Hi, I'd like us to have our own standard digital hobby servo. We already sell plugs, switches and small assemblies to makers of radio-controlled models and classroom robots, and they buy their servos elsewhere. Plan on 100,000 a year. Our toolroom and assembly line will make it, so keep the tooling simple, and make sure no electrical part can go in back to front. It has to cost us under 5 dollars to make.

It drops into existing models, so the mounting is given. The panel hole is 41.2 x 20.5 mm. The lead leaves at the output end, and the servo goes in tilted, that end first. Ears rest on the panel, with four 4.5 mm holes on 49 x 10 mm, each open to the end through a 2.4 mm slot for the rubber bushes. The output axis is 10.1 mm from the middle of that pattern. We have 30 mm below the panel face and 18 mm above it, output included, and 50 g. Horns have the usual 25-tooth, 5.9 mm spline and a 2.6 mm self-tapping screw. The three-wire lead is at least 250 mm long and ends in a three-way socket at 2.54 mm pitch, for 0.64 mm square pins.

The supply is 4.8 to 6 V. On 6 V, drawing no more than 6 W, it should stall at 0.42 N m (4.2 kg at 10 mm on the horn, so 42 N sideways on the output as well), move and hold 1.4 kg there for as long as asked, and turn 60 degrees in 0.14 s unloaded. It follows the usual pulses, neutral at 1,520 microseconds, 90 degrees each way. Use is dry, from -20 to 60 C. Linkages jam, and that mustn't burn it out. People also carry these by the lead, so a 20 N pull mustn't reach the joints inside.

## Design

**208 to 1 in a 20 mm width**

The hard numbers are 0.42 N m at stall and 60 degrees in 0.14 s, which is 71 rpm. At 6 V and 6 W the motor may draw 1 A. A brushed can motor 17 mm across and 16 long fits the panel hole's width and gives 3.25 mN m at stall and 15,500 rpm free. I allow 90% a mesh, so 65% over four, and lose 3% in the lead and electronics. Torque then asks for at least 0.42 / (0.00325 x 0.65 x 0.97) = 205 to 1. Speed allows at most 15,500 x 0.97 / 71.4 = 210. The window is narrow, and 10:50, 10:44, 10:35 and 10:27 give 207.9.

Three meshes would save a gear. They would average 5.9 to 1, so a ten-tooth pinion drives 59 teeth. The widest wheel that clears the walls is 17.2 mm, which makes the module 17.2 / 61 = 0.28. At the output, where I can otherwise have 0.6, the pinion's root stress at equal width would rise from 38 to about 80 MPa. Acetal, which runs well on a steel pin, yields near 65. So it is four meshes.

The motor stands shaft up under a deck, with the gears above. Lying down it would take 17 mm of height instead of 16 and need a right-angle mesh. The wheels already span 37.2 mm of the 38.6 inside the case, so there is no length for another gear axis. The first and third gears share a centre pin at x = -1.15, and the second runs on an outer pin at -10.6. That puts the outer pin 0.45 mm from the motor's axis, right over its pinion. A small tower on the deck bridges the pinion and carries the pin, and the second gear is hollow to sit over the tower. The tower is open on one side, where the first gear reaches in.

The tooth loads follow back from the output. The third gear carries 0.42 / (2.7 x 0.9) = 0.173 N m, which on a 3.0 mm pitch radius is 58 N. The meshes before it carry 26, 8 and 2 N. Modules grow with the load, 0.3, 0.35, 0.42 and 0.6, and so do the widths in mesh, 1.1, 1.5, 3.4 and 4.1 mm. At the last mesh 58 / (4.1 x 0.6) is 24 MPa; with Lewis factors of about 0.62 and 0.39 that makes 38 MPa in the pinion and 60 in the wheel. Acetal yields near 65, so it suits the three compound gears, but the output gear has to be PA6-GF30, which breaks at about 100 when moist.

Metal gears would take harder knocks. At 5 dollars for the whole servo I can't pay for three cut compound gears, while moulded ones cost little at 100,000 a year. Only the motor pinion is metal. It is brass, turned and hobbed, because its wall over the shaft is 0.5 mm and it has to hold a press fit.

Each gear pin is a 1.5 mm hardened needle roller, held at both ends. Held in the tower alone, the outer pin would put 26 N x 5.4 mm = 140 N mm into a seat 2 mm deep, about 6 x 140 / (1.5 x 2²) = 140 MPa on the nylon. With the far ends in the top cover, the pins also dowel the cover to the deck. Light crush ribs grip them, because the thinnest bosses have walls of only about 0.8 mm.

**Holding the horn, and knowing where it is**

The 42 N acts at the top of the spline, 15.65 mm above the middle of the lower bearing; the bearings are 9.7 mm apart. The upper one takes 42 x 15.65 / 9.7 = 68 N, and about 81 with its share of the tooth force. In a plain nylon bore that would drag by 81 x 0.2 x 3 mm = 0.05 N m, an eighth of the stall torque. I therefore buy two ball bearings, 6 x 10 x 2.5 above and 5 x 8 x 2.5 below. The lower one sits inside the output gear on a hollow post, so it adds 1 mm below the wheel instead of 2.5.

The spline is part of the output gear. At its 5.3 mm root, around the 2.1 mm screw hole, 0.42 N m gives 15 MPa in shear and the side force 14 MPa in bending.

A potentiometer sits straight under the output, and its shaft comes up through the post. Beside the output it would need a gear of its own, whose play would be in every reading. A small acetal plate with crush ribs keys the shaft to the gear. A lug on the gear meets two ribs in the top cover at 95 degrees each way, which leaves the commanded 90 free and stays inside the potentiometer's 220. At stall the lug presses with 0.42 N m / 6.0 mm = 70 N on a patch of 1.6 x 1.9 mm, or 23 MPa.

**Three mouldings and four screws**

A one-piece bucket would need the deck as a loose piece, and the gear centres would depend on its fit. I make the deck part of a middle case, open above and below, between two covers. All three are PA6-GF30 for stiffness, and no case mould needs a slide. Four 2 x 28 thread-forming screws come up from below and hold over about 5.5 mm in the top cover. The ears are on that cover, 2.5 mm thick.

A peg under the deck enters the motor's single vent, and a rib lets the potentiometer's terminals in on one side only. Both parts solder straight into one board above the bottom cover, with no loose wires between them. The board carries the controller, a four-MOSFET bridge, a regulator and a current shunt. A fifth MOSFET, P-channel, has yet to be added in the supply line, to block a reversed supply; without it the bridge would short the battery and could burn someone. At no more than 20 milliohm it drops 0.02 V of the 6, or 0.3%. The board as modelled limits the motor to 1 A, which has to come down to 0.98 A, and after 2 s over 0.5 A it holds it to 0.35 A. That leaves 0.35² x 6 ohm = 0.7 W in the winding.

The lead passes a soft grommet that the case screws squeeze between two jaws. Inside, the wires run in a slack bow, so a small slip doesn't load the solder.

Assembly starts with the pins in the middle case. The motor with its pinion follows from below, then its two screws and the potentiometer, set to neutral. The first, second, output and third gears drop in from above in that order. The output gear goes in before the third, so it is free to turn until the plate finds the shaft's flats. Then come the top cover, the board with its lead, the grommet, the bottom cover, the screws and the label. For service the four screws free the bottom cover, and the top one then pulls off its pins; changing the motor means desoldering it.

**Against the brief**

- Mounting pattern, axis, spline and plug: met. The 2.6 mm horn screw has a 2.1 mm hole, 8 mm deep; its hold is to be tested. The body is 40.7 x 20.0 in the panel hole. The soft grommet stands 3.9 mm out from the end wall, and tilting it through the hole is to be tested.
- Height: met, 26 mm below the panel face, screw heads included, and 15 above.
- Mass: met by estimate, 43 g with the lead.
- Lead: met, about 290 mm outside the case.
- Supply: to be tested at 4.8 V. The controller runs on 3.3 V, so it has room, but torque and speed fall by about a fifth.
- Stall torque: 0.00325 x 207.9 x 0.65 x 0.97 = 0.426 N m at room temperature, or 0.425 after the 0.3% in the supply line's MOSFET. That is 1% to spare on an assumed 90% a mesh, so to be tested. Missed at 60 C, where I estimate 0.34. Will that do, or is a dearer motor worth it, with less resistance and magnets that fade less? At the same torque per ampere, the 0.98 A limit allows it 0.426 x 0.98 / 0.97 = 0.43 N m, so the magnets may lose only 2% by 60 C; whether such a motor can be had is to be checked with the supplier.
- Power: met at room temperature, 6 V x (0.97 + 0.01) A = 5.9 W for motor and controller. In the cold the motor can reach its limit. At 1 A, 6 V x 1.01 A = 6.06 W would miss by 1%; at 0.98 A it is 6 V x 0.99 A = 5.94 W. That holds only if the limit is true to 1%, so it has to be trimmed on each board, and whether it stays true in the cold is to be tested.
- Speed: 0.138 s at steady speed; to be tested with the start included. I expect a miss: a 5 g rotor 11 mm across adds about 0.04 s. A lower ratio costs stall torque, so may the 0.14 s leave out the start?
- Travel: met, 90 degrees each way, short of the stops. Following the pulses is up to the firmware, to be tested.
- 1.4 kg held and moved, a jammed linkage, and the cold end: to be tested. A load just under 0.5 A never trips the limit and puts 0.5² x 6 = 1.5 W in the winding; if that overheats it, the threshold must come down.
- 42 N sideways: the spline bears it at room temperature, with about 30 MPa in shear and bending combined, or 60 if its notches double that, against about 100. At 60 C it is to be tested; the bearings' static ratings are to be confirmed with the supplier.
- 20 N on the lead: to be tested; I estimate a grip of 30 N.
- Electrical parts keyed: met for motor, potentiometer and board. The three wires rely on colour and the final test. So the lead misses: it needs a polarised connector on the board, for which room and price have to be worked out, and how the grommet gets onto a lead with a connector at each end.
- Simple tooling: met for the case, with no slides. The gears' pin gates need three-plate moulds, and the grommet's mould has a slide.
- Under 5 dollars: not costed; parts, board and assembly have to be priced before release. Moulded gears, a brushed motor and a board without loose motor wires serve it.

Some weak spots stay open. There is no slip clutch, so a blow of about 0.42 x 65 / 38 = 0.7 N m on the horn yields the acetal teeth and, at 60 x 0.7 / 0.42 = 100 MPa, may break the output gear's. Knocks in use have to be measured; if they are harder, the train needs a clutch. A stall at 60 C loads the acetal to 31 MPa, when it yields at 40 to 45; a dearer motor that holds 0.42 N m there would make it 38, so close to yield that the teeth would have to be tested hot. The output gear's teeth see 60 x 0.34 / 0.42 = 49 MPa in that heat, and need such a test with either motor. With the motor held, the output may rock by an estimated 1.2 degrees. The fine meshes need gauged mouldings, because with seats and bores at their limits the contact ratio is barely over 1. There is no gasket.

The model below doesn't have the lead's connector, the fifth MOSFET or the 0.98 A limit yet. Those, the open points above and your two answers hold up its release.

design.py (build123d, millimetres) builds the pieces and their assembly, and ends with product, the parts list, where each made piece names the folder of its shop programs. Its other words: bodies: what moves as one, the first standing still; joins: how the copies of a body hold; joints: a tree, each at 0 in the pose drawn; stops: copies that meet at the end of a range; couples: gears, screws, belts and cables; cables: drawn only; order: each copy with the way it comes from, and how far; show: about six seconds of the product at work; yearly: how many are made in a year; spec: the ratings, loads, sizes and flows of such a product; drives: what moves each axis; tools: tool points with their payload; tolerances: datums, sizes and fits that matter, by piece. Part 1 of 2:

FILE: design.py
from collections import namedtuple
from math import acos, asin, cos, hypot, pi, radians, sin, tan

from build123d import *


# Case. Heights (Z_) count from the floor, on which the four screw heads stand.
CASE_L, CASE_W, CORNER_R, EDGE_R = 40.7, 20.0, 0.7, 0.25
Z_BASE, Z_LOW_SEAM, Z_TOP_SEAM = 1.5, 4.7, 23.5
DRAFT, STAY_DRAFT, COVER_DRAFT, TRAY_DRAFT, SHUT_DRAFT = 0.6, 0.5, 1.5, 3, 3
TRAY_STEP = 0.35
SCREW_X, SCREW_Y = 35.8, 15.0
WALL, LEAD_IN, INNER_R, ROOM_R = 1.05, 0.3, 0.3, 0.6
ROOT_R, HOLD_R = 0.5, 0.8  # inside corners of the motor room: at the deck, and upright

# Top cover: a shoulder that falls toward the nose, two pads parted by a groove with two arcs, the boss, the label
Z_NOSE, Z_SHOULDER, Z_PAD, KINK_X = 32.8, 35.5, 36.2, -1.5
PAD_W, PAD_END_X, PAD_DRAFT = 17.9, 19.3, 2
NOSE_TOP_R, NOSE_FOOT_R, NOSE_CROWN_R = 25.0, 29.2, 12
GROOVE_X, GROOVE_W, GROOVE_DEEP, GROOVE_END_R = -1.0, 1.1, 0.4, 0.6
ARC_Y, ARC_R, ARC_RISE, ARC_BLEND = 4.2, 3.6, 1.3, 1.4
BOSS_FOOT_D, BOSS_TOP_D, Z_BOSS, RING_D, Z_RING, SHAFT_HOLE_D = 12.6, 11.0, 37.0, 10.0, 37.3, 6.4
LABEL_X, LABEL_L, LABEL_W, LABEL_R, LABEL_T, LABEL_GAP = -7.5, 10.2, 15.6, 0.5, 0.1, 0.15

# Ears, to the standard-servo mounting pattern of 49 x 10
EARS_L, EAR_W, Z_EAR, EAR_T, EAR_R = 55.0, 17.4, 26.0, 2.5, 0.6
MOUNT_X, MOUNT_Y, MOUNT_D, MOUNT_SLOT = 49.0, 10.0, 4.5, 2.4
EAR_RIB_X, EAR_RIB_W, EAR_RIB_H, EAR_BLEND = 24.2, 1.6, 0.8, 0.4

# Output: the standard 25-tooth servo spline, with a pilot hole for the 2.6 mm horn screw
OUT_X, Z_SPLINE = 10.1, 41.0
SPLINE_TEETH, SPLINE_D, SPLINE_ROOT_D, SPLINE_LAND = 25, 5.9, 5.3, 0.16
HORN_HOLE_D = 2.1
HORN_HOLE_DEEP = 8
TRAVEL = 95  # degrees each way, from neutral to a hard stop

# Gear train, from the motor on. The pinion is shifted out, and the wheel in as far as the centres ask
# tip is the wheel's addendum in modules; stout is tooth thickness that the wheel gives up to its pinion
Mesh = namedtuple("Mesh", "module pinion wheel centres shift angle tip stout backlash")
MESH_1 = Mesh(0.3, 10, 50, 9.0, 0.4, 20, 1.05, 0, 0.08)  # 0.3 is the finest hob for the brass pinion
MESH_2 = Mesh(0.35, 10, 44, 9.45, 0.3, 22.5, 1, 0, 0.07)  # 8 N at stall: 32 MPa in the acetal roots
MESH_3 = Mesh(0.42, 10, 35, 9.45, 0.25, 22.5, 1, 0.01, 0.04)
MESH_4 = Mesh(0.6, 10, 27, 11.25, 0.45, 22.5, 1, 0.04, 0.04)  # 58 N: 38 MPa, and 60 in the glass-filled wheel
PINION_FILLET, WHEEL_FILLET = 0.38, 0.5  # radii at the roots of the teeth, in modules
CENTRE_X = OUT_X - MESH_4.centres
MOTOR_X, OUTER_X = CENTRE_X - MESH_1.centres, CENTRE_X - MESH_2.centres

# Wheels that overlap stand GEAR_GAP apart, of which the end play takes up less than half
GEAR_GAP, END_PLAY = 0.5, 0.2
Z_PINION, PINION_H = 21.3, 2.2
Z_GEAR_1, WHEEL_1_H, WEB_1_D, WEB_1_DEEP = 21.7, 1.1, 12.0, 0.3
WHEEL_2_H, DOME_D, DOME_ROOM_D, DOME_T, HUB_2_D = 1.5, 9.7, 7.6, 1.2, 5.5
DIMPLE_R, DIMPLE_D, DIMPLE_DEEP = 5.3, 1.8, 0.3  # sink gear 2's gates clear of gear 1
PINION_3_H, WHEEL_3_H, WELL_3_D, WELL_3_DEEP = 4.6, 3.4, 4.0, 1.6
Z_OUTPUT, COLLAR_D, WHEEL_4_H, HUB_4_D = 24.1, 10.0, 4.3, 6.6
POCKET_4_R, POCKET_4_W, POCKET_4_DEEP, POCKET_4_ARC = 5.4, 1.1, 2.8, 70
LUG_W, LUG_R, Z_LUG = 3.0, 7.1, 33.1
Z_STOP, STOP_R, STOP_T, GUSSET_R, GUSSET_L, GUSSET_T = 31.2, 5.2, 1.5, 6.3, 1.6, 1.4
PIN_D, CENTRE_PIN_L, OUTER_PIN_L, Z_OUTER_PIN, PIN_BOSS_D = 1.5, 13.8, 9.8, 25.2, 3.2

# Fits. Crush ribs stand CRUSH into what they grip, from a face that clears it by SEAT
SEAT, SLIP, PUSH, RUN, PIN_PLAY = 0.02, 0.05, 0.01, 0.05, 0.3
CRUSH, CRUSH_R, CRUSH_RIBS = 0.04, 0.25, 8
PIN_SEAT_D, PIN_CRUSH = PIN_D + SLIP, 0.012  # the gear pins' bosses are thin, so their ribs grip lightly
DECK_PIN_RIBS, COVER_PIN_RIBS = 6, 4

# Ball bearings MR106 and MR85ZZ: bore, outside, width
UPPER_BEARING, LOWER_BEARING = (6, 10, 2.5), (5, 8, 2.5)
RACE_T, RACE_RELIEF = 0.45, 0.2

# Inside of the case
Z_FLOOR, Z_DECK_UNDER, Z_DECK, Z_ROOF, ROOF_R = 2.5, 20.2, 21.3, 35.0, 6.6
LIP_T, LIP_H, LIP_GAP, LIP_RIB_X, END_LIP_Y, END_LIP_L = 0.6, 0.8, 0.1, 12, 4.0, 1.9
CORNER_BLOCK, SCREW_HOLE_D, SCREW_WAY_D, PILOT_D = 1.95, 2.3, 2.6, 1.75
TOWER_D, TOWER_CUT, Z_TOWER_ROOM, Z_TOWER_TOP = 6.8, 0.9, 24.1, 27.2
POST_FOOT_D, Z_POST_FOOT, POST_D, POST_SEAT_H, POST_BORE_D, BRACE_H = 6.4, 23.2, 5.6, 2.1, 3.4, 1.1
CRADLE_X, CRADLE_H, CRADLE_GAP = 5.9, 8, 0.15
CLIP_W, CLIP_T, CLIP_BARB, CLIP_RAMP, CLIP_WINDOW, CLIP_GAP, CLIP_PLAY = 3.0, 0.85, 0.45, 1.5, 1.0, 0.1, 0.05
RIB_T, POT_RIB_PITCH, POT_RIB_H, POT_GRIP_H = 1.15, 7.0, 4.0, 3.0
LEDGE_L, LEDGE_Y, STAY_T, STAY_W, TOE_T, TOE_W, JAW_PITCH = 2.0, 7.0, 1.05, 2.3, 0.7, 1.2, 2.3

# Motor. A peg under the deck enters the one vent in its face, so it goes in only with the right polarity
MOTOR_D, MOTOR_L, MOTOR_CAP_L, MOTOR_BOSS_D, MOTOR_BOSS_H, MOTOR_SHAFT_D = 17, 16, 2.5, 4.8, 0.8, 1.5
KNURL_D, MOTOR_SCREW_Y, MOTOR_THREAD_L, TAG_Y, TAG_W, TAG_T, TAG_L = 1.58, 5.2, 2.8, 6.0, 1.2, 0.3, 1.3
VENT_X, VENT_D, KEY_PEG_D, KEY_PEG_H = -5.2, 1.8, 1.4, 1.8

# Potentiometer and its drive plate. Three stiff legs go from its terminal block straight into the board
POT_W, POT_H, POT_BUSH_D, POT_BUSH_H, POT_SHAFT_D, POT_FLATS = 11, 6.5, 4.6, 0.8, 3, 1.6
TERMINAL_W, TERMINAL_L, LEG_Y, LEG_PITCH, LEG_W, LEG_T = 5.4, 1.5, -6.25, 2.0, 0.8, 0.3
PLATE_L, PLATE_W, PLATE_T, PLATE_R, PLATE_RIB_PITCH, FUNNEL = 5.2, 4.0, 1.8, 1.2, 1.6, 0.4

# Board
BOARD_FROM_X, BOARD_TO_X, BOARD_W, BOARD_T, BOARD_GAP, BOARD_R = -17.9, 16.6, 15.7, 0.8, 0.3, 0.6
TAG_HOLE_D, LEG_HOLE_D = 1.4, 1.1
LEAD_PAD_X, LEAD_PAD_Y, LEAD_PAD_PITCH, LEAD_HOLE_D = 5.9, -1.6, 2.2, 0.9

# Lead, grommet and plug. The plug mates with 0.64 mm square pins at 2.54 mm.
WIRE_D, LEAD_DIP, LEAD_RISE = 1.4, (29.3, -0.2, 4.5), (43.3, -0.4, 8.3)
COIL_X, COIL_R, Z_COIL, COIL_QUARTERS, BOW_R = 57, 15.5, 10, 10, 3 * WIRE_D
NOTCH_W, NOTCH_H, SQUEEZE, FLANGE, FLANGE_T, BOOT_L = 6.2, 3.2, 0.2, 0.6, 0.9, 3.0
NECK_L, WIRE_GRIP = 2.3, 0.1  # the grommet's slot is WIRE_GRIP a side thinner than the wires
PLUG_X, PLUG_L, PLUG_W, PLUG_H, PLUG_PITCH, CONTACT_W, CONTACT_L = 29, 14, 8, 2.7, 2.54, 1.7, 11

# Screws
CASE_SCREW_D, CASE_HEAD_D = 2.0, 3.3
CASE_SCREW_L, MOTOR_SCREW_D, MOTOR_SCREW_L = 28, 1.6, 3

ROOM_L, ROOM_W = CASE_L - 2 * WALL, CASE_W - 2 * WALL
TRAY_L, TRAY_W = CASE_L - 2 * TRAY_STEP, CASE_W - 2 * TRAY_STEP
HOLD_L, HOLD_W = ROOM_L - 0.2, ROOM_W - 0.2
CRADLE_R = MOTOR_D / 2 + CRADLE_GAP
Z_BOARD = Z_DECK_UNDER - MOTOR_L - BOARD_T
Z_LEAD = Z_BOARD + BOARD_T + WIRE_D / 2
NECK_X = HOLD_L / 2 - SLIP + WALL - NECK_L
Z_GEAR_2 = Z_GEAR_1 + WHEEL_1_H + GEAR_GAP
Z_GEAR_3 = Z_GEAR_2 + WHEEL_2_H + GEAR_GAP
Z_WHEEL_3 = Z_GEAR_3 + PINION_3_H
Z_GEARS_TOP = Z_WHEEL_3 + WHEEL_3_H
Z_WHEEL_4 = Z_WHEEL_3 - GEAR_GAP - WHEEL_4_H
Z_UPPER_BEARING = Z_GEARS_TOP + GEAR_GAP
Z_CENTRE_BOSS, Z_POST_TOP = Z_GEAR_1 + WEB_1_DEEP, Z_OUTPUT + POST_SEAT_H
Z_PLATE = Z_OUTPUT + LOWER_BEARING[2] + RACE_RELIEF
Z_POT_TIP = Z_PLATE + PLATE_T + LEAD_IN
Z_POT = Z_DECK_UNDER - POT_H
Z_BARB, CLIP_X = Z_POT - CLIP_PLAY, POT_W / 2 + CLIP_GAP
STAY_X = OUT_X + POT_RIB_PITCH / 2
PLUG_Y = LEAD_RISE[1] - 2 * COIL_R
SCREWS = [(x * SCREW_X / 2, y * SCREW_Y / 2) for x in (-1, 1) for y in (-1, 1)]
UP = (Align.CENTER, Align.CENTER, Align.MIN)
DOWN = (Align.CENTER, Align.CENTER, Align.MAX)


def level(z):
    return Plane.XY.offset(z)


def drafted(outline, z0, z1, angle=DRAFT, eased=0):
    """A prism that has the outline at z0 and narrows by the draft angle on its way to z1, where its edge may be rounded."""
    with BuildPart() as prism:
        extrude(level(z0) * outline.sketch, z1 - z0, dir=(0, 0, 1))
        sides = [f for f in prism.faces() if abs(f.normal_at().Z) < 0.5]
        draft(sides, Plane((0, 0, z0), z_dir=(0, 0, z1 - z0)), angle)
        if eased:
            fillet(prism.faces().sort_by(Axis.Z)[-1 if z1 > z0 else 0].edges(), eased)
    return prism.part


def peg(d, z0, z1, angle=DRAFT, chamfered=0):
    """A round boss or core pin of diameter d at z0 that narrows toward z1. A chamfer flares its root."""
    way = 1 if z1 > z0 else -1
    root = [(d / 2 + chamfered, z0), (d / 2, z0 + way * chamfered)] if chamfered else [(d / 2, z0)]
    with BuildPart() as pin:
        with BuildSketch(Plane.XZ):
            Polygon((0, z0), *root, (d / 2 - abs(z1 - z0) * tan(radians(angle)), z1), (0, z1), align=None)
        revolve(axis=Axis.Z)
    return pin.part


def rounded(length, width, radius, x=0, y=0):
    with BuildSketch(mode=Mode.PRIVATE) as outline:
        with Locations((x, y)):
            RectangleRounded(length, width, radius)
    return outline


def room(length, width, block=CORNER_BLOCK, corner=ROOM_R):
    """The inside of a case piece, less a block round each of the four screws."""
    with BuildSketch(mode=Mode.PRIVATE) as outline:
        Rectangle(length, width)
        with GridLocations(SCREW_X + 2 * block, SCREW_Y + 2 * block, 2, 2):
            RectangleRounded(4 * block, 4 * block, block, mode=Mode.SUBTRACT)
        fillet([v for v in outline.vertices() if abs(v.X) > length / 2 - 0.01 or abs(v.Y) > width / 2 - 0.01], corner)
    return outline


def crush_ribs(places, z0, z1, angle=0):
    """Round ribs from z0 to z1, where a cone leads in what they grip."""
    way = 1 if z1 > z0 else -1
    top_r = CRUSH_R - abs(z1 - z0) * tan(radians(angle))
    with BuildPart() as rib:
        with BuildSketch(Plane.XZ):
            Polygon((0, z0), (CRUSH_R, z0), (top_r, z1 - way * LEAD_IN), (CRUSH_R / 2, z1), (0, z1), align=None)
        revolve(axis=Axis.Z)
    return [place * rib.part for place in places]


def pin_seat(z_mouth, z_floor, ribs):
    """The room for the end of a gear pin: a bore that clears it, with a lead-in and crush ribs that centre and grip it."""
    way = 1 if z_floor > z_mouth else -1
    with BuildPart() as seat:
        add(peg(PIN_SEAT_D, z_mouth, z_floor, 0, LEAD_IN))
        add(crush_ribs(PolarLocations(PIN_D / 2 - PIN_CRUSH + CRUSH_R, ribs), z_floor, z_mouth + way * LEAD_IN), mode=Mode.SUBTRACT)
    return seat.part


def involute(angle):
    return tan(angle) - angle


def teeth(mesh, count, shift, phase, tip, thinner, rounding):
    """An involute gear with a tooth centred on the angle phase (radians). Fillets run from the flanks into the root circle with no corner."""
    module, angle = mesh.module, radians(mesh.angle)
    pitch_r = module * count / 2
    base_r = pitch_r * cos(angle)
    root_r, tip_r = (pitch_r + module * (shift + height) for height in (-1.25, tip))
    thickness = module * (pi / 2 + 2 * shift * tan(angle)) - thinner
    half_tooth = thickness / 2 / pitch_r + involute(angle)

    # A fillet meets the flank at foot_r: below the base circle, where the flank is radial, or else on the involute
    fillet_r = rounding * module
    centre_r = root_r + fillet_r
    spread = asin(fillet_r / centre_r)
    foot_r = centre_r * cos(spread)
    if foot_r > base_r:
        lean = acos(base_r / centre_r)
        spread, foot_r = fillet_r / base_r - involute(lean), hypot(base_r, base_r * tan(lean) - fillet_r)
    start_r = base_r if base_r > foot_r + 0.02 else foot_r

    def point(r, side):
        a = phase + side * (half_tooth - involute(acos(min(base_r / r, 1))))
        return r * cos(a), r * sin(a)

    def root(side, turned=0):
        a = phase + turned + side * (half_tooth + spread)
        return root_r * cos(a), root_r * sin(a)

    with BuildLine(mode=Mode.PRIVATE) as tooth:
        for side in (-1, 1):
            Spline([point(start_r + share * (tip_r - start_r), side) for share in (0, 0.1, 0.3, 0.6, 1)])
            if start_r > foot_r:
                Line(point(foot_r, side), point(start_r, side))
            RadiusArc(point(foot_r, side), root(side), side * fillet_r)
        RadiusArc(point(tip_r, -1), point(tip_r, 1), -tip_r)
        RadiusArc(root(1), root(-1, 2 * pi / count), -root_r)
    with BuildSketch(mode=Mode.PRIVATE) as gear:
        make_face([place * edge for place in PolarLocations(0, count) for edge in tooth.edges()])
    return gear.sketch


def pinion(mesh):
    return teeth(mesh, mesh.pinion, mesh.shift, 0, 1, -mesh.stout, PINION_FILLET)


def wheel(mesh, facing):
    """The wheel of a mesh, with a gap toward its pinion. All the backlash comes off the wheel."""
    angle, half = radians(mesh.angle), (mesh.pinion + mesh.wheel) / 2
    working = acos(mesh.module * half * cos(angle) / mesh.centres)
    shift = (involute(working) - involute(angle)) * half / tan(angle) - mesh.shift
    return teeth(mesh, mesh.wheel, shift, radians(facing) + pi / mesh.wheel, mesh.tip, mesh.stout + mesh.backlash, WHEEL_FILLET)


def above_shoulder(under):
    """All that lies above the cover's falling shoulder, lowered by under."""
    with BuildPart() as wedge:
        with BuildSketch(Plane.XZ):
            Polygon((-CASE_L / 2, Z_NOSE - under), (KINK_X, Z_SHOULDER - under), (KINK_X, Z_RING), (-CASE_L / 2, Z_RING), align=None)
        extrude(amount=CASE_W, both=True)
    return wedge.part


def beyond_nose(inset):
    """All that lies outside the crowned nose, which is struck about the output axis."""
    foot, top = (NOSE_FOOT_R - inset / 2, Z_NOSE - inset), (NOSE_TOP_R - inset / 2, Z_PAD - inset)
    with BuildPart() as ring:
        with BuildSketch(Plane.XZ):
            with BuildLine():
                RadiusArc(foot, top, -NOSE_CROWN_R)
                Polyline(top, (top[0], Z_RING), (CASE_L, Z_RING), (CASE_L, Z_EAR), (foot[0], Z_EAR), foot)
            make_face()
        revolve(axis=Axis.Z)
    return ring.part.translate((OUT_X, 0, 0))


def groove_bank(side):
    """The top, from the label's side up to one bank of the groove."""
    edge_x = GROOVE_X + side * GROOVE_W / 2
    with BuildSketch(mode=Mode.PRIVATE) as bank:
        with Locations((edge_x, 0)):
            Rectangle(edge_x + CASE_L / 2, CASE_W, align=(Align.MAX, Align.CENTER))
        with Locations([(GROOVE_X + ARC_RISE - ARC_R, y) for y in (-ARC_Y, ARC_Y)]):
            Circle(ARC_R + side * GROOVE_W / 2)
        fillet([v for v in bank.vertices() if abs(v.Y) < PAD_W / 2 and abs(v.X - edge_x) < 0.01], ARC_BLEND - side * GROOVE_W / 2)
    return bank.sketch


def lips(length, width, z0, z1, side_spans, at_ends):
    """Locating lips that stand just inside the walls of the next case piece."""
    x, y = (length - LIP_T) / 2 - LIP_GAP, (width - LIP_T) / 2 - LIP_GAP
    with BuildPart() as part:
        with BuildSketch(level(z0)):
            for x0, x1 in side_spans:
                with Locations([((x0 + x1) / 2, s * y) for s in (-1, 1)]):
                    Rectangle(x1 - x0, LIP_T)
            if at_ends:
                with GridLocations(2 * x, 2 * END_LIP_Y, 2, 2):
                    Rectangle(LIP_T, END_LIP_L)
        extrude(amount=z1 - z0)
        chamfer(part.edges().group_by(Axis.Z)[-1], LEAD_IN / 2)
    return part.part


def grommet_notch(z):
    """The notch for the grommet's neck, from the lower seam to the height z."""
    return drafted(rounded(CASE_W / 2, NOTCH_W, 0.1, CASE_L / 2 + 2), Z_LOW_SEAM, z, 1)


def clip_window(side):
    """The opening in the deck through which the mould reaches the barb of a clip."""
    with BuildSketch(mode=Mode.PRIVATE) as tip:
        with Locations((OUT_X + side * (CLIP_X - CLIP_WINDOW / 2), 0)):
            Rectangle(CLIP_WINDOW, CLIP_W + 0.2)
    return drafted(tip, Z_BARB, Z_DECK, -SHUT_DRAFT)


def pinion_room():
    """The seat of the motor's boss and the room above it, in which the pinion turns."""
    d = MOTOR_BOSS_D + SEAT
    with BuildPart() as core:
        add(peg(d, Z_DECK_UNDER, Z_DECK, 0, LEAD_IN))
        add(peg(d, Z_DECK, Z_TOWER_ROOM, SHUT_DRAFT))
    return core.part.translate((MOTOR_X, 0, 0))


def motor_room():
    """The room below the deck, less the curved wall that cradles the motor and stops the centre pin"""
    with BuildSketch(mode=Mode.PRIVATE) as cradle:
        with Locations((MOTOR_X, 0)):
            Circle(CRADLE_R + WALL)
        with Locations((MOTOR_X + CRADLE_X, 0)):
            Rectangle(CASE_W, CASE_W, align=(Align.MAX, Align.CENTER), mode=Mode.SUBTRACT)
            Rectangle(WALL, CASE_W, align=(Align.MIN, Align.CENTER))
        with Locations((MOTOR_X, 0)):
            Circle(CRADLE_R, mode=Mode.SUBTRACT)
        knees = cradle.vertices().filter_by(lambda v: CRADLE_R / 2 < abs(v.Y) < CRADLE_R).group_by(Axis.X)
        fillet(knees[0], HOLD_R + WALL)
        fillet(knees[-1], HOLD_R)
    with BuildPart() as hollow:
        add(drafted(room(HOLD_L, HOLD_W, corner=HOLD_R), Z_LOW_SEAM, Z_DECK_UNDER))
        add(drafted(cradle, Z_DECK_UNDER, Z_DECK_UNDER - CRADLE_H), mode=Mode.SUBTRACT)
        fillet([e for e in hollow.edges() if abs(e.length - CRADLE_H) < 0.01 and abs(e.center().Y) > CRADLE_R], HOLD_R)
        fillet(hollow.faces().group_by(Axis.Z)[-1].edges(), ROOT_R)
    return hollow.part


def make_top_cover():
    _, outside, width = UPPER_BEARING
    z_seat = Z_UPPER_BEARING + width
    with BuildPart() as cover:
        # Shell
        with BuildSketch(level(Z_EAR)) as outline:
            RectangleRounded(CASE_L, CASE_W, CORNER_R)
        extrude(amount=Z_SHOULDER - Z_EAR, taper=COVER_DRAFT)
        extrude(outline.sketch, Z_TOP_SEAM - Z_EAR)
        add(above_shoulder(0), mode=Mode.SUBTRACT)
        fillet([e for e in cover.edges() if e.bounding_box().min.Z > Z_NOSE - 0.1 and abs(e.center().X - KINK_X) > 0.01], EDGE_R)

        # Pads with the nose, the groove between them, the label's recess and the stepped boss
        with BuildPart() as pads:
            spread = 2 * (Z_PAD - Z_NOSE) * tan(radians(PAD_DRAFT))
            add(drafted(rounded(CASE_L + spread, PAD_W + spread, CORNER_R, PAD_END_X - CASE_L / 2), Z_NOSE, Z_PAD, PAD_DRAFT))
            add(beyond_nose(0), mode=Mode.SUBTRACT)
            with BuildSketch(level(Z_PAD - GROOVE_DEEP)):
                add(groove_bank(1))
                add(groove_bank(-1), mode=Mode.SUBTRACT)
            extrude(amount=GROOVE_DEEP, mode=Mode.SUBTRACT)
            fillet([e for e in pads.edges() if abs(e.length - GROOVE_DEEP) < 0.01 and abs(e.center().Y) > PAD_W / 2 - 0.01], GROOVE_END_R)
            fillet(pads.faces().group_by(Axis.Z)[-1].edges(), EDGE_R)
        with BuildSketch(level(Z_PAD)):
            with Locations((LABEL_X, 0)):
                RectangleRounded(LABEL_L + 2 * LABEL_GAP, LABEL_W + 2 * LABEL_GAP, LABEL_R)
        extrude(amount=-LABEL_T, mode=Mode.SUBTRACT)
        with BuildPart() as boss:
            with Locations((OUT_X, 0, Z_PAD)):
                Cone(BOSS_FOOT_D / 2, BOSS_TOP_D / 2, Z_BOSS - Z_PAD, align=UP)
                Cylinder(RING_D / 2, Z_RING - Z_PAD, align=UP)
            fillet(boss.edges().sort_by(Axis.Z)[-1], EDGE_R / 2)

        # Ears with slotted holes and a rib
        with BuildPart() as ears:
            with BuildSketch(level(Z_EAR)):
                RectangleRounded(EARS_L, EAR_W, EAR_R)
                with GridLocations(MOUNT_X, MOUNT_Y, 2, 2):
                    Circle(MOUNT_D / 2, mode=Mode.SUBTRACT)
                with GridLocations(EARS_L, MOUNT_Y, 2, 2):
                    Rectangle(EARS_L - MOUNT_X, MOUNT_SLOT, mode=Mode.SUBTRACT)
            extrude(amount=EAR_T, taper=DRAFT)
            fillet(ears.faces().sort_by(Axis.Z)[-1].edges(), EDGE_R)
            add(drafted(rounded(2 * EAR_RIB_X, EAR_RIB_W, CORNER_R), Z_EAR + EAR_T, Z_EAR + EAR_T + EAR_RIB_H, 10))
            fillet(ears.faces().sort_by(Axis.Z)[-1].edges(), EDGE_R)

        # A blend where each ear meets the end wall
        root_x, z_root = CASE_L / 2 - EAR_T * tan(radians(COVER_DRAFT)), Z_EAR + EAR_T
        for side in (-1, 1):
            with BuildSketch(Plane.XZ):
                with BuildLine():
                    foot, top = (side * (root_x + EAR_BLEND), z_root - SEAT), (side * (root_x - SEAT), z_root + EAR_BLEND)
                    RadiusArc(foot, top, side * (EAR_BLEND + SLIP))
                    Polyline(top, (top[0], foot[1]), foot)
                make_face()
            extrude(amount=EAR_W / 2 - EAR_BLEND, both=True)

        # Gear room
        with BuildPart(mode=Mode.SUBTRACT):
            with BuildPart():
                add(drafted(room(ROOM_L, ROOM_W, CORNER_BLOCK - 0.15), Z_TOP_SEAM, Z_SHOULDER - WALL, eased=INNER_R))
                add(above_shoulder(WALL), mode=Mode.SUBTRACT)
            with BuildPart():
                add(drafted(rounded(2 * (PAD_END_X - WALL), PAD_W - 2 * WALL, ROOF_R), Z_WHEEL_3, Z_ROOF))
                add(beyond_nose(Z_PAD - Z_ROOF), mode=Mode.SUBTRACT)

        # Ribbed seat of the bearing, and the two stop ribs, each with a gusset behind it
        with Locations((OUT_X, 0)):
            add(peg(outside + 2 * WALL, Z_ROOF, Z_UPPER_BEARING))
        for side in (-1, 1):
            with BuildSketch(mode=Mode.PRIVATE) as stop:
                with Locations(Pos(OUT_X, 0) * Rot(0, 0, side * TRAVEL) * Pos(STOP_R, side * (LUG_W + STOP_T) / 2)):
                    Rectangle(ROOM_W / 2 + WALL / 3 - STOP_R, STOP_T, align=(Align.MIN, Align.CENTER))
                    with Locations((GUSSET_R - STOP_R, side * (STOP_T + GUSSET_L) / 2)):
                        Rectangle(GUSSET_T, GUSSET_L)
            with BuildPart():
                add(drafted(stop, Z_ROOF, Z_STOP))
        with Locations((OUT_X, 0)):
            add(peg(outside + 2 * SEAT, Z_UPPER_BEARING, z_seat, 0, LEAD_IN), mode=Mode.SUBTRACT)
            add(peg(outside - 3 * RACE_T, z_seat, z_seat + RACE_RELIEF / 2, 0), mode=Mode.SUBTRACT)
            add(peg(SHAFT_HOLE_D, z_seat, Z_RING, 0), mode=Mode.SUBTRACT)
        add(crush_ribs(Pos(OUT_X, 0) * PolarLocations(outside / 2 - CRUSH + CRUSH_R, CRUSH_RIBS), z_seat, Z_UPPER_BEARING + LEAD_IN))

        # Ribbed seats of the gear pins, which dowel the cover to the deck, and pilot holes of the case screws
        for x, z_gear, z_pin in ((CENTRE_X, Z_GEARS_TOP - WELL_3_DEEP, Z_DECK_UNDER + CENTRE_PIN_L), (OUTER_X, Z_GEARS_TOP, Z_OUTER_PIN + OUTER_PIN_L)):
            with Locations((x, 0)):
                add(peg(PIN_BOSS_D, Z_ROOF, z_gear + END_PLAY))
                add(pin_seat(z_gear + END_PLAY, z_pin + PIN_PLAY, COVER_PIN_RIBS), mode=Mode.SUBTRACT)
        for x, y in SCREWS:
            with Locations((x, y)):
                add(peg(PILOT_D, Z_TOP_SEAM, (Z_SHOULDER if x > 0 else Z_NOSE) - WALL, DRAFT, LEAD_IN), mode=Mode.SUBTRACT)
    return cover.part


def make_middle_case():
    rim = 2 * (LIP_T + LIP_GAP)
    with BuildPart() as case:
        # Walls, with the motor room below the deck and the gear well above it. Ribs on the lips centre the top cover
        add(drafted(rounded(CASE_L, CASE_W, CORNER_R), Z_TOP_SEAM, Z_LOW_SEAM))
        add(motor_room(), mode=Mode.SUBTRACT)
        add(drafted(room(ROOM_L - rim, ROOM_W - rim, CORNER_BLOCK + 0.25), Z_TOP_SEAM, Z_DECK, eased=INNER_R), mode=Mode.SUBTRACT)
        span = SCREW_X / 2 - CORNER_BLOCK - ROOM_R
        add(lips(ROOM_L, ROOM_W, Z_TOP_SEAM, Z_TOP_SEAM + LIP_H, [(-span, span)], True))
        rib_x, rib_y = ROOM_L / 2 + CRUSH - CRUSH_R, ROOM_W / 2 + CRUSH - CRUSH_R
        centring = [*GridLocations(2 * rib_x, 2 * END_LIP_Y, 2, 2), *GridLocations(2 * LIP_RIB_X, 2 * rib_y, 2, 2)]
        add(crush_ribs(centring, Z_TOP_SEAM, Z_TOP_SEAM + LIP_H - LEAD_IN / 2, DRAFT))
        with Locations(SCREWS):
            add(peg(SCREW_WAY_D, Z_TOP_SEAM, Z_LOW_SEAM), mode=Mode.SUBTRACT)

        # Bay for gear 2's wheel, between the end lips
        add(drafted(rounded(2 * LIP_T, 2 * END_LIP_Y - END_LIP_L - LIP_T, INNER_R, -(ROOM_L - rim) / 2), Z_TOP_SEAM, Z_DECK), mode=Mode.SUBTRACT)

        # Notch for the grommet, and three ribs that are the upper jaw on its neck
        with Locations((NECK_X + NECK_L / 3, 0)), GridLocations(0, JAW_PITCH, 1, 3):
            add(drafted(rounded(2 * NECK_L / 3 + LEAD_IN / 2, RIB_T, INNER_R), Z_DECK_UNDER, Z_LEAD + NOTCH_H / 2))
        add(grommet_notch(Z_LEAD + NOTCH_H / 2), mode=Mode.SUBTRACT)

        # Peg that keys the motor
        with Locations((MOTOR_X + VENT_X, 0)):
            add(peg(KEY_PEG_D, Z_DECK_UNDER, Z_DECK_UNDER - KEY_PEG_H, SHUT_DRAFT))

        # Tower over the motor pinion, open toward gear 1; it carries the outer pin
        with BuildSketch(mode=Mode.PRIVATE) as tower:
            with Locations((OUTER_X, 0)):
                Circle(TOWER_D / 2)
            with Locations((MOTOR_X + TOWER_CUT, 0)):
                Rectangle(TOWER_D, TOWER_D, align=(Align.MIN, Align.CENTER), mode=Mode.SUBTRACT)
        add(drafted(tower, Z_DECK, Z_OUTER_PIN))
        add(pinion_room(), mode=Mode.SUBTRACT)
        with Locations((OUTER_X, 0)):
            add(peg(PIN_BOSS_D, Z_TOWER_ROOM, Z_TOWER_TOP))
            add(pin_seat(Z_TOWER_TOP, Z_OUTER_PIN, DECK_PIN_RIBS), mode=Mode.SUBTRACT)
        with Locations([(MOTOR_X, s * MOTOR_SCREW_Y) for s in (-1, 1)]):
            add(peg(MOTOR_SCREW_D + 0.3, Z_DECK, Z_DECK_UNDER, 0), mode=Mode.SUBTRACT)

        # Ribbed seat of the centre pin. Where it overhangs the cradle, a window opens its floor, which would be a skin there
        with Locations((CENTRE_X, 0)):
            add(peg(PIN_BOSS_D + 0.8, Z_DECK, Z_CENTRE_BOSS))
            add(pin_seat(Z_CENTRE_BOSS, Z_DECK_UNDER, DECK_PIN_RIBS), mode=Mode.SUBTRACT)
        with BuildPart(mode=Mode.SUBTRACT):
            add(peg(PIN_SEAT_D, Z_DECK_UNDER, Z_DECK_UNDER - ROOT_R, 0).translate((CENTRE_X, 0, 0)))
            add(peg(2 * (CRADLE_R - SLIP), Z_DECK_UNDER, Z_DECK_UNDER - CRADLE_H, -DRAFT).translate((MOTOR_X, 0, 0)), mode=Mode.INTERSECT)

        # Hollow post for the lower bearing, braced to the side walls
        add(drafted(rounded(WALL, ROOM_W - LIP_T, 0.1, OUT_X), Z_DECK, Z_DECK + BRACE_H))
        with BuildPart() as post:
            with Locations((OUT_X, 0)):
                add(peg(POST_FOOT_D, Z_DECK, Z_POST_FOOT))
                add(peg(POST_D, Z_POST_FOOT, Z_OUTPUT))
                add(peg(LOWER_BEARING[0] - PUSH, Z_OUTPUT, Z_POST_TOP, 0))
            chamfer(post.edges().sort_by(Axis.Z)[-1], LEAD_IN)
        with Locations((OUT_X, 0)):
            add(peg(POT_BUSH_D + SLIP, Z_DECK_UNDER, Z_DECK_UNDER + POT_BUSH_H + CLIP_GAP, 0, LEAD_IN), mode=Mode.SUBTRACT)
            add(peg(POST_BORE_D, Z_DECK_UNDER + POT_BUSH_H, Z_POST_TOP, DRAFT, LEAD_IN), mode=Mode.SUBTRACT)

        # Two leaning clips that hold the potentiometer up
        spread = 2 * (Z_DECK_UNDER - Z_BARB) * tan(radians(SHUT_DRAFT))
        for side in (-1, 1):
            with BuildSketch(mode=Mode.PRIVATE) as root:
                with Locations((OUT_X + side * (CLIP_X + (CLIP_T - CLIP_BARB) / 2), 0)):
                    Rectangle(CLIP_T + CLIP_BARB + spread, CLIP_W + spread)
            with BuildPart():
                add(drafted(root, Z_DECK_UNDER, Z_BARB - CLIP_RAMP, SHUT_DRAFT))
                with BuildSketch(Plane.XZ):
                    ramp = [(CLIP_X - CLIP_BARB, Z_BARB - 0.2), (CLIP_X + CLIP_GAP, Z_BARB - CLIP_RAMP), (CLIP_X - CLIP_BARB, Z_BARB - CLIP_RAMP)]
                    Polygon([(OUT_X + side * x, z) for x, z in ramp], align=None)
                extrude(amount=CLIP_W, both=True, mode=Mode.SUBTRACT)
            add(clip_window(side), mode=Mode.SUBTRACT)

        # Four ribs whose beads grip it against turning, and a fifth that lets its terminal block in on one side only
        rib_y = POT_W / 2 + CLIP_GAP
        reach = (HOLD_W + WALL / 2) / 2 - rib_y
        with Locations([*[(OUT_X + x * POT_RIB_PITCH / 2, y * (rib_y + reach / 2)) for x in (-1, 1) for y in (-1, 1)], (OUT_X, rib_y + reach / 2)]):
            add(drafted(rounded(RIB_T, reach, INNER_R), Z_DECK_UNDER, Z_DECK_UNDER - POT_RIB_H))
        add(crush_ribs(Pos(OUT_X, 0) * GridLocations(POT_RIB_PITCH, POT_W + 2 * (CRUSH_R - CRUSH), 2, 2), Z_DECK_UNDER, Z_DECK_UNDER - POT_GRIP_H))

        # Two stays along the walls, whose toes hold the board down on its ledges
        for side in (-1, 1):
            add(drafted(rounded(STAY_T, STAY_W, INNER_R, STAY_X, side * (LEDGE_Y + STAY_W / 2)), Z_DECK_UNDER, Z_LOW_SEAM, STAY_DRAFT))
            add(drafted(rounded(TOE_T, TOE_W, INNER_R, STAY_X, side * BOARD_W / 2), Z_LOW_SEAM, Z_BOARD + BOARD_T, SHUT_DRAFT))
    return case.part


def make_bottom_cover():
    with BuildPart() as tray:
        add(drafted(rounded(TRAY_L, TRAY_W, CORNER_R), Z_LOW_SEAM, Z_BASE, TRAY_DRAFT))
        fillet(tray.faces().sort_by(Axis.Z)[0].edges(), EDGE_R)

        # Hollow, lips, two ledges for the board, and the lower jaw on the grommet's neck
        add(drafted(room(HOLD_L - 2 * SLIP, HOLD_W - 2 * (LIP_GAP + SLIP)), Z_LOW_SEAM, Z_FLOOR, TRAY_DRAFT, INNER_R), mode=Mode.SUBTRACT)
        span = SCREW_X / 2 - CORNER_BLOCK - ROOM_R - LIP_GAP
        add(lips(HOLD_L, HOLD_W, Z_FLOOR, Z_LOW_SEAM + LIP_H, [(MOTOR_X + CRADLE_X, STAY_X - LEDGE_L / 2 - LEAD_IN), (-span, MOTOR_X - 3.2)], False))
        with Locations([(STAY_X, s * (LEDGE_Y + LEDGE_L / 2)) for s in (-1, 1)]):
            add(drafted(rounded(LEDGE_L, LEDGE_L, 0.3), Z_FLOOR, Z_BOARD))
        add(drafted(rounded(2 * NECK_L / 3, NOTCH_W + 2 * WALL, INNER_R, NECK_X + NECK_L / 3), Z_FLOOR, Z_LOW_SEAM))
        add(grommet_notch(Z_LEAD - NOTCH_H / 2), mode=Mode.SUBTRACT)
        with Locations(SCREWS):
            add(peg(SCREW_HOLE_D, Z_LOW_SEAM, Z_BASE, 0), mode=Mode.SUBTRACT)
    return tray.part


def make_label():
    with BuildPart() as label:
        with BuildSketch():
            RectangleRounded(LABEL_L, LABEL_W, LABEL_R)
        extrude(amount=LABEL_T)
    return label.part


def make_motor_pinion():
    with BuildPart() as gear:
        extrude(pinion(MESH_1), PINION_H)
        add(peg(MOTOR_SHAFT_D, 0, PINION_H, 0), mode=Mode.SUBTRACT)
    return gear.part


def make_gear_1():
    with BuildPart() as gear:
        extrude(wheel(MESH_1, 180), WHEEL_1_H)
        add(peg(WEB_1_D, 0, WEB_1_DEEP, 20), mode=Mode.SUBTRACT)
        extrude(level(WHEEL_1_H) * pinion(MESH_2), Z_GEAR_3 - Z_GEAR_1 - WHEEL_1_H)
        add(peg(PIN_D + RUN, WEB_1_DEEP, Z_GEAR_3 - Z_GEAR_1, 0, LEAD_IN), mode=Mode.SUBTRACT)
    return gear.part


def make_gear_2():
    ceiling, hub, top = Z_TOWER_TOP - Z_GEAR_2, Z_WHEEL_3 - GEAR_GAP - Z_GEAR_2, Z_GEARS_TOP - Z_GEAR_2
    with BuildPart() as gear:
        extrude(wheel(MESH_2, 0), WHEEL_2_H)
        with BuildPart() as dome:
            add(peg(DOME_D, WHEEL_2_H, ceiling + DOME_T, 3))
            fillet(dome.edges().sort_by(Axis.Z)[-1], 0.8)
        add(peg(HUB_2_D, ceiling, hub, 1))
        extrude(level(hub) * pinion(MESH_3), top - hub)
        add(peg(DOME_ROOM_D, 0, ceiling, 3), mode=Mode.SUBTRACT)
        add(peg(PIN_D + RUN, ceiling, top, 0, LEAD_IN), mode=Mode.SUBTRACT)
        with PolarLocations(DIMPLE_R, 3):
            add(peg(DIMPLE_D, 0, DIMPLE_DEEP, 20), mode=Mode.SUBTRACT)
    return gear.part


def make_gear_3():
    top = PINION_3_H + WHEEL_3_H
    with BuildPart() as gear:
        extrude(pinion(MESH_4), PINION_3_H)
        extrude(level(PINION_3_H) * wheel(MESH_3, 180), WHEEL_3_H)
        add(peg(WELL_3_D, top, top - WELL_3_DEEP, 3), mode=Mode.SUBTRACT)
        add(peg(PIN_D + RUN, 0, top, 0, LEAD_IN), mode=Mode.SUBTRACT)
    return gear.part


def make_output_gear():
    shoulder, top = Z_UPPER_BEARING - END_PLAY - Z_OUTPUT, Z_SPLINE - Z_OUTPUT
    journal, plate = shoulder + END_PLAY + UPPER_BEARING[2], Z_PLATE - Z_OUTPUT
    under, face = Z_WHEEL_4 - Z_OUTPUT, Z_WHEEL_4 + WHEEL_4_H - Z_OUTPUT
    with BuildPart() as gear:
        # Wheel with a collar below and three pockets, hub, stop lug and journal
        extrude(level(under) * wheel(MESH_4, 180), WHEEL_4_H)
        add(peg(COLLAR_D, under, 0, SHUT_DRAFT))
        with BuildSketch(mode=Mode.PRIVATE) as pocket:
            with BuildLine(mode=Mode.PRIVATE) as path:
                CenterArc((0, 0), POCKET_4_R, 60 - POCKET_4_ARC / 2, POCKET_4_ARC)
            SlotArc(path.edge(), POCKET_4_W)
        with PolarLocations(0, 3):
            add(drafted(pocket, face, face - POCKET_4_DEEP, 1), mode=Mode.SUBTRACT)
        add(peg(HUB_4_D, face, shoulder))
        add(drafted(rounded(LUG_R, LUG_W, 0.3, LUG_R / 2), face, Z_LUG - Z_OUTPUT))
        add(peg(UPPER_BEARING[0] - PUSH, shoulder, journal, 0))

        # Spline, its teeth eased at the top, and the horn screw's hole
        with BuildPart():
            land = SPLINE_LAND / SPLINE_D
            with BuildSketch(level(journal)):
                corners = [(d / 2, 2 * pi * (k + step) / SPLINE_TEETH + s * land) for k in range(SPLINE_TEETH) for d, step in ((SPLINE_D, 0), (SPLINE_ROOT_D, 0.5)) for s in (-1, 1)]
                Polygon([(r * cos(a), r * sin(a)) for r, a in corners], align=None)
            extrude(amount=top - journal)
            with BuildSketch(Plane.XZ):
                Polygon((SPLINE_ROOT_D / 2 - 0.05, top), (SPLINE_D / 2 + 0.05, top - LEAD_IN), (SPLINE_D / 2 + 0.05, top), align=None)
            revolve(axis=Axis.Z, mode=Mode.SUBTRACT)
        add(peg(HORN_HOLE_D, top, top - HORN_HOLE_DEEP, 0, LEAD_IN), mode=Mode.SUBTRACT)

        # Seats of the lower bearing and the drive plate
        add(peg(LOWER_BEARING[1] + 2 * SEAT, 0, LOWER_BEARING[2], 0, LEAD_IN), mode=Mode.SUBTRACT)
        add(crush_ribs(PolarLocations(LOWER_BEARING[1] / 2 - CRUSH + CRUSH_R, CRUSH_RIBS), LOWER_BEARING[2], LEAD_IN))
        add(peg(LOWER_BEARING[1] - 2 * RACE_T, LOWER_BEARING[2], plate, 0), mode=Mode.SUBTRACT)
        with BuildSketch(level(plate)):
            RectangleRounded(PLATE_L, PLATE_W, PLATE_R)
        extrude(amount=PLATE_T, mode=Mode.SUBTRACT)
        add(peg(POST_BORE_D, plate + PLATE_T, Z_POT_TIP + 0.4 - Z_OUTPUT), mode=Mode.SUBTRACT)
    return gear.part


def make_drive_plate():
    """Keys the potentiometer's shaft to the output gear. A funnel finds the flats, and crush ribs inside and out leave no lost motion."""
    with BuildPart() as plate:
        with BuildSketch():
            RectangleRounded(PLATE_L - 2 * SEAT, PLATE_W - 2 * SEAT, PLATE_R)
            with BuildSketch(mode=Mode.SUBTRACT):
                Circle(POT_SHAFT_D / 2 + SLIP)
                Rectangle(2 * POT_SHAFT_D, POT_FLATS + 2 * SEAT, mode=Mode.INTERSECT)
        extrude(amount=PLATE_T)
        chamfer([e for face in plate.faces().filter_by(Axis.Z) for e in face.inner_wires()[0].edges()], FUNNEL)
        chamfer([e for face in plate.faces().filter_by(Axis.Z) for e in face.outer_wire().edges()], LEAD_IN / 2)
        sunk = 2 * (CRUSH_R - CRUSH)
        for ribs, inset in ((GridLocations(PLATE_RIB_PITCH, POT_FLATS + sunk, 2, 2), FUNNEL),
                            (GridLocations(PLATE_L - 2 * PLATE_R - 2 * CRUSH_R, PLATE_W - sunk, 2, 2), LEAD_IN), (GridLocations(PLATE_L - sunk, 0, 2, 1), LEAD_IN)):
            with ribs:
                add(peg(2 * CRUSH_R, inset, PLATE_T - inset, 0))
    return plate.part


def grommet_slot():
    with BuildSketch(Plane.YZ, mode=Mode.PRIVATE) as slot:
        SlotOverall(3 * WIRE_D, WIRE_D - 2 * WIRE_GRIP)
    return slot.sketch


def make_grommet():
    """Along x, from the inner end of its neck. The case screws draw the jaws onto the neck, which then grips the lead with about 30 N."""
    with BuildPart() as grommet:
        for x, length, more in ((-FLANGE_T, FLANGE_T, FLANGE), (0, NECK_L, SQUEEZE), (NECK_L, FLANGE_T, FLANGE)):
            with BuildSketch(Plane.YZ.offset(x)):
                RectangleRounded(NOTCH_W + 2 * more, NOTCH_H + 2 * more, 0.5)
            extrude(amount=length)
        for x, more in ((NECK_L + FLANGE_T, 0.4), (NECK_L + FLANGE_T + BOOT_L, -0.2)):
            with BuildSketch(Plane.YZ.offset(x)):
                RectangleRounded(NOTCH_W + more, NOTCH_H + more, 1)
        loft(ruled=True)
        extrude(grommet_slot(), NECK_L + FLANGE_T + BOOT_L, both=True, mode=Mode.SUBTRACT)
    return grommet.part


def board_outline():
    with BuildSketch(mode=Mode.PRIVATE) as outline:
        with Locations((BOARD_FROM_X, 0)):
            Rectangle(BOARD_TO_X - BOARD_FROM_X, BOARD_W, align=(Align.MIN, Align.CENTER))
        block = CORNER_BLOCK + BOARD_GAP
        with GridLocations(SCREW_X + 2 * block, SCREW_Y + 2 * block, 2, 2):
            RectangleRounded(4 * block, 4 * block, block - BOARD_R, mode=Mode.SUBTRACT)
        fillet([v for v in outline.vertices() if not BOARD_FROM_X + 0.01 < v.X < BOARD_TO_X - 0.01 or abs(v.Y) > BOARD_W / 2 - 0.01], BOARD_R - 0.1)
    return outline.sketch


def make_board():
    with BuildPart() as board:
        extrude(board_outline(), BOARD_T)
        with BuildSketch():
            with Locations((MOTOR_X, 0)):
                Circle(MOTOR_BOSS_D / 2 + BOARD_GAP)
                with GridLocations(0, 2 * TAG_Y, 1, 2):
                    Circle(TAG_HOLE_D / 2)
            with Locations((LEAD_PAD_X, LEAD_PAD_Y)), GridLocations(0, LEAD_PAD_PITCH, 1, 3):
                Circle(LEAD_HOLE_D / 2)
            with Locations((OUT_X, LEG_Y)), GridLocations(LEG_PITCH, 0, 3, 1):
                Circle(LEG_HOLE_D / 2)
        extrude(amount=BOARD_T, mode=Mode.SUBTRACT)
    return board.part


def make_motor():
    """A steel can, and a nylon end cap that carries the brushes and tags. Only the cap touches the board."""
    with BuildPart() as motor:
        Cylinder(MOTOR_D / 2, MOTOR_L - MOTOR_CAP_L, align=DOWN)
        fillet(motor.edges().sort_by(Axis.Z)[-1], 0.6)
        Cylinder(MOTOR_D / 2 - 0.3, MOTOR_L, align=DOWN)
        add(peg(MOTOR_BOSS_D, -MOTOR_L - MOTOR_BOSS_H, MOTOR_BOSS_H, 0))
        with Locations((0, 0, -MOTOR_L)), GridLocations(0, 2 * TAG_Y, 1, 2):
            Box(TAG_W, TAG_T, TAG_L, align=DOWN)
        with GridLocations(0, 2 * MOTOR_SCREW_Y, 1, 2):
            Cylinder(MOTOR_SCREW_D / 2, MOTOR_THREAD_L, align=DOWN, mode=Mode.SUBTRACT)
        with Locations((VENT_X, 0)):
            Cylinder(VENT_D / 2, MOTOR_THREAD_L, align=DOWN, mode=Mode.SUBTRACT)
        add(peg(MOTOR_SHAFT_D + SEAT, -MOTOR_L, MOTOR_BOSS_H, 0), mode=Mode.SUBTRACT)
    return motor.part


def make_motor_shaft():
    with BuildPart() as shaft:
        add(peg(MOTOR_SHAFT_D, -MOTOR_L, Z_PINION - Z_DECK_UNDER, 0))
        add(peg(KNURL_D, Z_PINION - Z_DECK_UNDER, Z_PINION + PINION_H - Z_DECK_UNDER, 0))
        chamfer(shaft.edges().sort_by(Axis.Z)[-1], LEAD_IN / 2)
    return shaft.part


def make_potentiometer():
    with BuildPart() as pot:
        with BuildSketch():
            RectangleRounded(POT_W, POT_W, 0.8)
        extrude(amount=-POT_H)
        Cylinder(POT_BUSH_D / 2, POT_BUSH_H, align=UP)
        with Locations((0, -(POT_W + TERMINAL_L) / 2, -POT_H)):
            Box(TERMINAL_W, TERMINAL_L, POT_H - WALL, align=UP)
        with Locations((0, LEG_Y, -POT_H)), GridLocations(LEG_PITCH, 0, 3, 1):
            Box(LEG_W, LEG_T, Z_POT - Z_BOARD - BOARD_T + TAG_L, align=DOWN)
        chamfer(pot.edges().filter_by(Axis.Y).group_by(Axis.Z)[0], LEAD_IN)
        add(peg(POT_SHAFT_D + SLIP, WALL - POT_H, POT_BUSH_H, 0), mode=Mode.SUBTRACT)
    return pot.part


def make_potentiometer_shaft():
    with BuildPart() as shaft:
        add(peg(POT_SHAFT_D, WALL - POT_H, Z_POT_TIP - Z_DECK_UNDER, 0))
        with Locations((0, 0, Z_PLATE - GEAR_GAP - Z_DECK_UNDER)), GridLocations(0, POT_FLATS + POT_SHAFT_D, 1, 2):
            Box(POT_SHAFT_D, POT_SHAFT_D, POT_SHAFT_D, align=UP, mode=Mode.SUBTRACT)
        chamfer(shaft.edges().group_by(Axis.Z)[-1], LEAD_IN)
    return shaft.part


def make_inner_ring(size):
    bore, _, width = size
    with BuildPart() as ring:
        Cylinder(bore / 2 + RACE_T, width, align=UP)
        Cylinder(bore / 2, width, align=UP, mode=Mode.SUBTRACT)
        chamfer(ring.edges().filter_by(GeomType.CIRCLE).sort_by(SortBy.RADIUS)[:2], 0.1)
    return ring.part


def make_outer_ring(size):
    """The outer ring, with the band that the balls and their cage fill"""
    bore, outside, width = size
    with BuildPart() as ring:
        Cylinder(outside / 2, width, align=UP)
        chamfer(ring.edges().filter_by(GeomType.CIRCLE), 0.1)
        Cylinder(bore / 2 + RACE_T + 0.02, width, align=UP, mode=Mode.SUBTRACT)
        with Locations((0, 0, 0), (0, 0, width)):
            Cylinder(outside / 2 - RACE_T, 2 * LEAD_IN, mode=Mode.SUBTRACT)
    return ring.part


def make_pin(length):
    with BuildPart() as pin:
        Cylinder(PIN_D / 2, length, align=UP)
        chamfer(pin.edges().filter_by(GeomType.CIRCLE), 0.15)
    return pin.part

def make_screw(d, length, head_d, head_h):
    """A pan head screw with a cross recess."""
    with BuildPart() as screw:
        Cylinder(head_d / 2, head_h, align=UP)
        fillet(screw.edges().sort_by(Axis.Z)[-1], 0.55 * head_h)
        Cylinder(d / 2, length, align=DOWN)
        chamfer(screw.edges().sort_by(Axis.Z)[0], d / 8)
        for plane in (Plane.XZ, Plane.YZ):
            with BuildSketch(plane):
                Polygon((-0.45 * d, head_h), (-0.15 * d, head_h / 4), (0.15 * d, head_h / 4), (0.45 * d, head_h), align=None)
            extrude(amount=d / 9, both=True, mode=Mode.SUBTRACT)
    return screw.part


def make_plug():
    """Along x, from its mating face; the two bevelled corners key it."""
    with BuildPart() as plug:
        Box(PLUG_L, PLUG_W, PLUG_H, align=(Align.MIN, Align.CENTER, Align.CENTER))
        chamfer(plug.edges().filter_by(Axis.X).group_by(Axis.Z)[-1], 0.5)
        with GridLocations(0, PLUG_PITCH, 1, 3):
            Box(2, 1, 1, mode=Mode.SUBTRACT)
            with Locations((1, 0, 0)):
                Box(PLUG_L, CONTACT_W, CONTACT_W, align=(Align.MIN, Align.CENTER, Align.CENTER), mode=Mode.SUBTRACT)
            with Locations((PLUG_L / 2, 0, PLUG_H / 2)):
                Box(3, 1.2, PLUG_H / 2, mode=Mode.SUBTRACT)
    return plug.part


def make_plug_contact():
    with BuildPart() as contact:
        Box(CONTACT_L, CONTACT_W, CONTACT_W, align=(Align.MIN, Align.CENTER, Align.CENTER))
        Box(CONTACT_L / 2, 0.64, 0.64, align=(Align.MIN, Align.CENTER, Align.CENTER), mode=Mode.SUBTRACT)
    return contact.part


def lead_wire(side):
    """One wire of the flat lead: up from its hole in the board, over a slack bow, through the grommet and round a loose coil to its contact."""
    y, radius, pad_y, z_pad = side * WIRE_D, COIL_R + side * WIRE_D, LEAD_PAD_Y + side * LEAD_PAD_PITCH, Z_BOARD + BOARD_T
    crest_x, flange_x = LEAD_PAD_X + BOW_R, NECK_X - FLANGE_T
    aside = (y - pad_y) / (flange_x - LEAD_PAD_X)
    fall = acos(1 - (z_pad + BOW_R - Z_LEAD) / (2 * BOW_R))
    way = [([LEAD_PAD_X, pad_y, z_pad], [0, 0, 1]),
           ([crest_x, pad_y + aside * BOW_R, z_pad + BOW_R], [1, aside, 0]),
           ([(crest_x + flange_x) / 2, y - aside * (flange_x - crest_x) / 3, (z_pad + BOW_R + Z_LEAD) / 2], [cos(fall), aside, -sin(fall)]),
           ([flange_x, y, Z_LEAD], [1, 0, 0]),
           ([NECK_X + NECK_L + FLANGE_T + BOOT_L, y, Z_LEAD], [1, 0, 0]),
           ([LEAD_DIP[0], LEAD_DIP[1] + y, LEAD_DIP[2]], [1, 0, 0.1]),
           ([LEAD_RISE[0], LEAD_RISE[1] + y, LEAD_RISE[2]], [1, 0, 0.25])]
    for k in range(COIL_QUARTERS + 1):
        a, left = k * pi / 2, 1 - k / COIL_QUARTERS
        z = WIRE_D / 2 + (Z_COIL - WIRE_D / 2) * left ** 1.5
        way.append(([COIL_X + radius * sin(a), LEAD_RISE[1] - COIL_R + radius * cos(a), z], [cos(a), -sin(a), -0.04 * left]))
    way += [([PLUG_X + x, PLUG_Y - side * PLUG_PITCH, PLUG_H / 2], [-1, 0, 0]) for x in (PLUG_L, 1 + CONTACT_L)]
    return [["case", point, heading] for point, heading in way]


if __name__ == "__main__":
    case_screw, motor_screw, contact = make_screw(CASE_SCREW_D, CASE_SCREW_L, CASE_HEAD_D, Z_BASE), make_screw(MOTOR_SCREW_D, MOTOR_SCREW_L, 3.2, 1.3), make_plug_contact()
    assembly = Compound(children=[
        Location((0, 0, 0)) * make_middle_case(),  # Middle case-1
        Location((0, 0, 0)) * make_top_cover(),  # Top cover-1
        Location((0, 0, 0)) * make_bottom_cover(),  # Bottom cover-1
        Location((LABEL_X, 0, Z_PAD - LABEL_T)) * make_label(),  # Label-1
        *[Location((x, y, Z_BASE), (180, 0, 0)) * case_screw for x, y in SCREWS],  # Case screw
        Location((MOTOR_X, 0, Z_DECK_UNDER)) * make_motor(),  # Motor-1
        Location((MOTOR_X, 0, Z_DECK_UNDER)) * make_motor_shaft(),  # Motor shaft-1
        *[Location((MOTOR_X, s * MOTOR_SCREW_Y, Z_DECK)) * motor_screw for s in (-1, 1)],  # Motor screw, thread lock
        Location((MOTOR_X, 0, Z_PINION)) * make_motor_pinion(),  # Motor pinion-1
        Location((CENTRE_X, 0, Z_GEAR_1)) * make_gear_1(),  # First gear-1
        Location((OUTER_X, 0, Z_GEAR_2)) * make_gear_2(),  # Second gear-1
        Location((CENTRE_X, 0, Z_GEAR_3)) * make_gear_3(),  # Third gear-1
        Location((OUT_X, 0, Z_OUTPUT)) * make_output_gear(),  # Output gear-1
        Location((CENTRE_X, 0, Z_DECK_UNDER)) * make_pin(CENTRE_PIN_L),  # Centre pin-1
        Location((OUTER_X, 0, Z_OUTER_PIN)) * make_pin(OUTER_PIN_L),  # Outer pin-1
        Location((OUT_X, 0, Z_UPPER_BEARING)) * make_inner_ring(UPPER_BEARING),  # Upper bearing inner ring-1
        Location((OUT_X, 0, Z_UPPER_BEARING)) * make_outer_ring(UPPER_BEARING),  # Upper bearing outer ring-1
        Location((OUT_X, 0, Z_OUTPUT)) * make_inner_ring(LOWER_BEARING),  # Lower bearing inner ring-1
        Location((OUT_X, 0, Z_OUTPUT)) * make_outer_ring(LOWER_BEARING),  # Lower bearing outer ring-1
        Location((OUT_X, 0, Z_PLATE)) * make_drive_plate(),  # Drive plate-1
        Location((OUT_X, 0, Z_DECK_UNDER)) * make_potentiometer(),  # Potentiometer-1
        Location((OUT_X, 0, Z_DECK_UNDER)) * make_potentiometer_shaft(),  # Potentiometer shaft-1
        Location((0, 0, Z_BOARD)) * make_board(),  # Control board-1
        Location((NECK_X, 0, Z_LEAD)) * make_grommet(),  # Grommet-1
        Location((PLUG_X, PLUG_Y, PLUG_H / 2)) * make_plug(),  # Plug-1
        *[Location((PLUG_X + 1, PLUG_Y + s * PLUG_PITCH, PLUG_H / 2)) * contact for s in (-1, 0, 1)],  # Plug contact
    ])

MOTOR = "brushed DC motor 17 x 16, insulating nylon end cap, knurled shaft 1.5, 6 V, 15500 rpm, stall 0.00325 N m at 1 A"
POT = "rotary potentiometer 11 mm, 5k linear, 220 degrees, flatted shaft 3, long board legs at 2 mm"
PLUG = "servo plug for DC supply and signal, 3-way socket, 2.54 mm pitch, 6 V 3 A, crimped"
UPPER, LOWER = "ball bearing MR106, 6 x 10 x 2.5", "ball bearing MR85ZZ, 5 x 8 x 2.5"
ABOVE, BELOW = [0, 0, 1], [0, 0, -1]
SEAT_ZONE, FACE_BAND, THRUST_R = 0.12, 0.06, 1.3  # position of a seat, height of a thrust face, and where that is measured
PIN_SEAT_BAND, POST_BAND, BORE_BAND = [-0.045, 0.02], [-0.045, 0.045], [-0.035, 0.035]  # diameters of a pin's seat, the bearing's post and a gear's bore

product = {
    "name": "Standard digital hobby servo",
    "yearly": 100000,
    "pieces": {
        "Top cover": {"folder": "top_cover", "material": "PA6-GF30", "finish": "black plastic"},
        "Middle case": {"folder": "middle_case", "material": "PA6-GF30", "finish": "black plastic"},
        "Bottom cover": {"folder": "bottom_cover", "material": "PA6-GF30", "finish": "black plastic"},
        "Label": {"folder": "label", "material": "PET", "finish": "white plastic"},
        "Motor pinion": {"folder": "motor_pinion", "material": "brass C360", "finish": "brass"},
        "First gear": {"folder": "first_gear", "material": "acetal (POM)", "finish": "white plastic"},
        "Second gear": {"folder": "second_gear", "material": "acetal (POM)", "finish": "white plastic"},
        "Third gear": {"folder": "third_gear", "material": "acetal (POM)", "finish": "white plastic"},
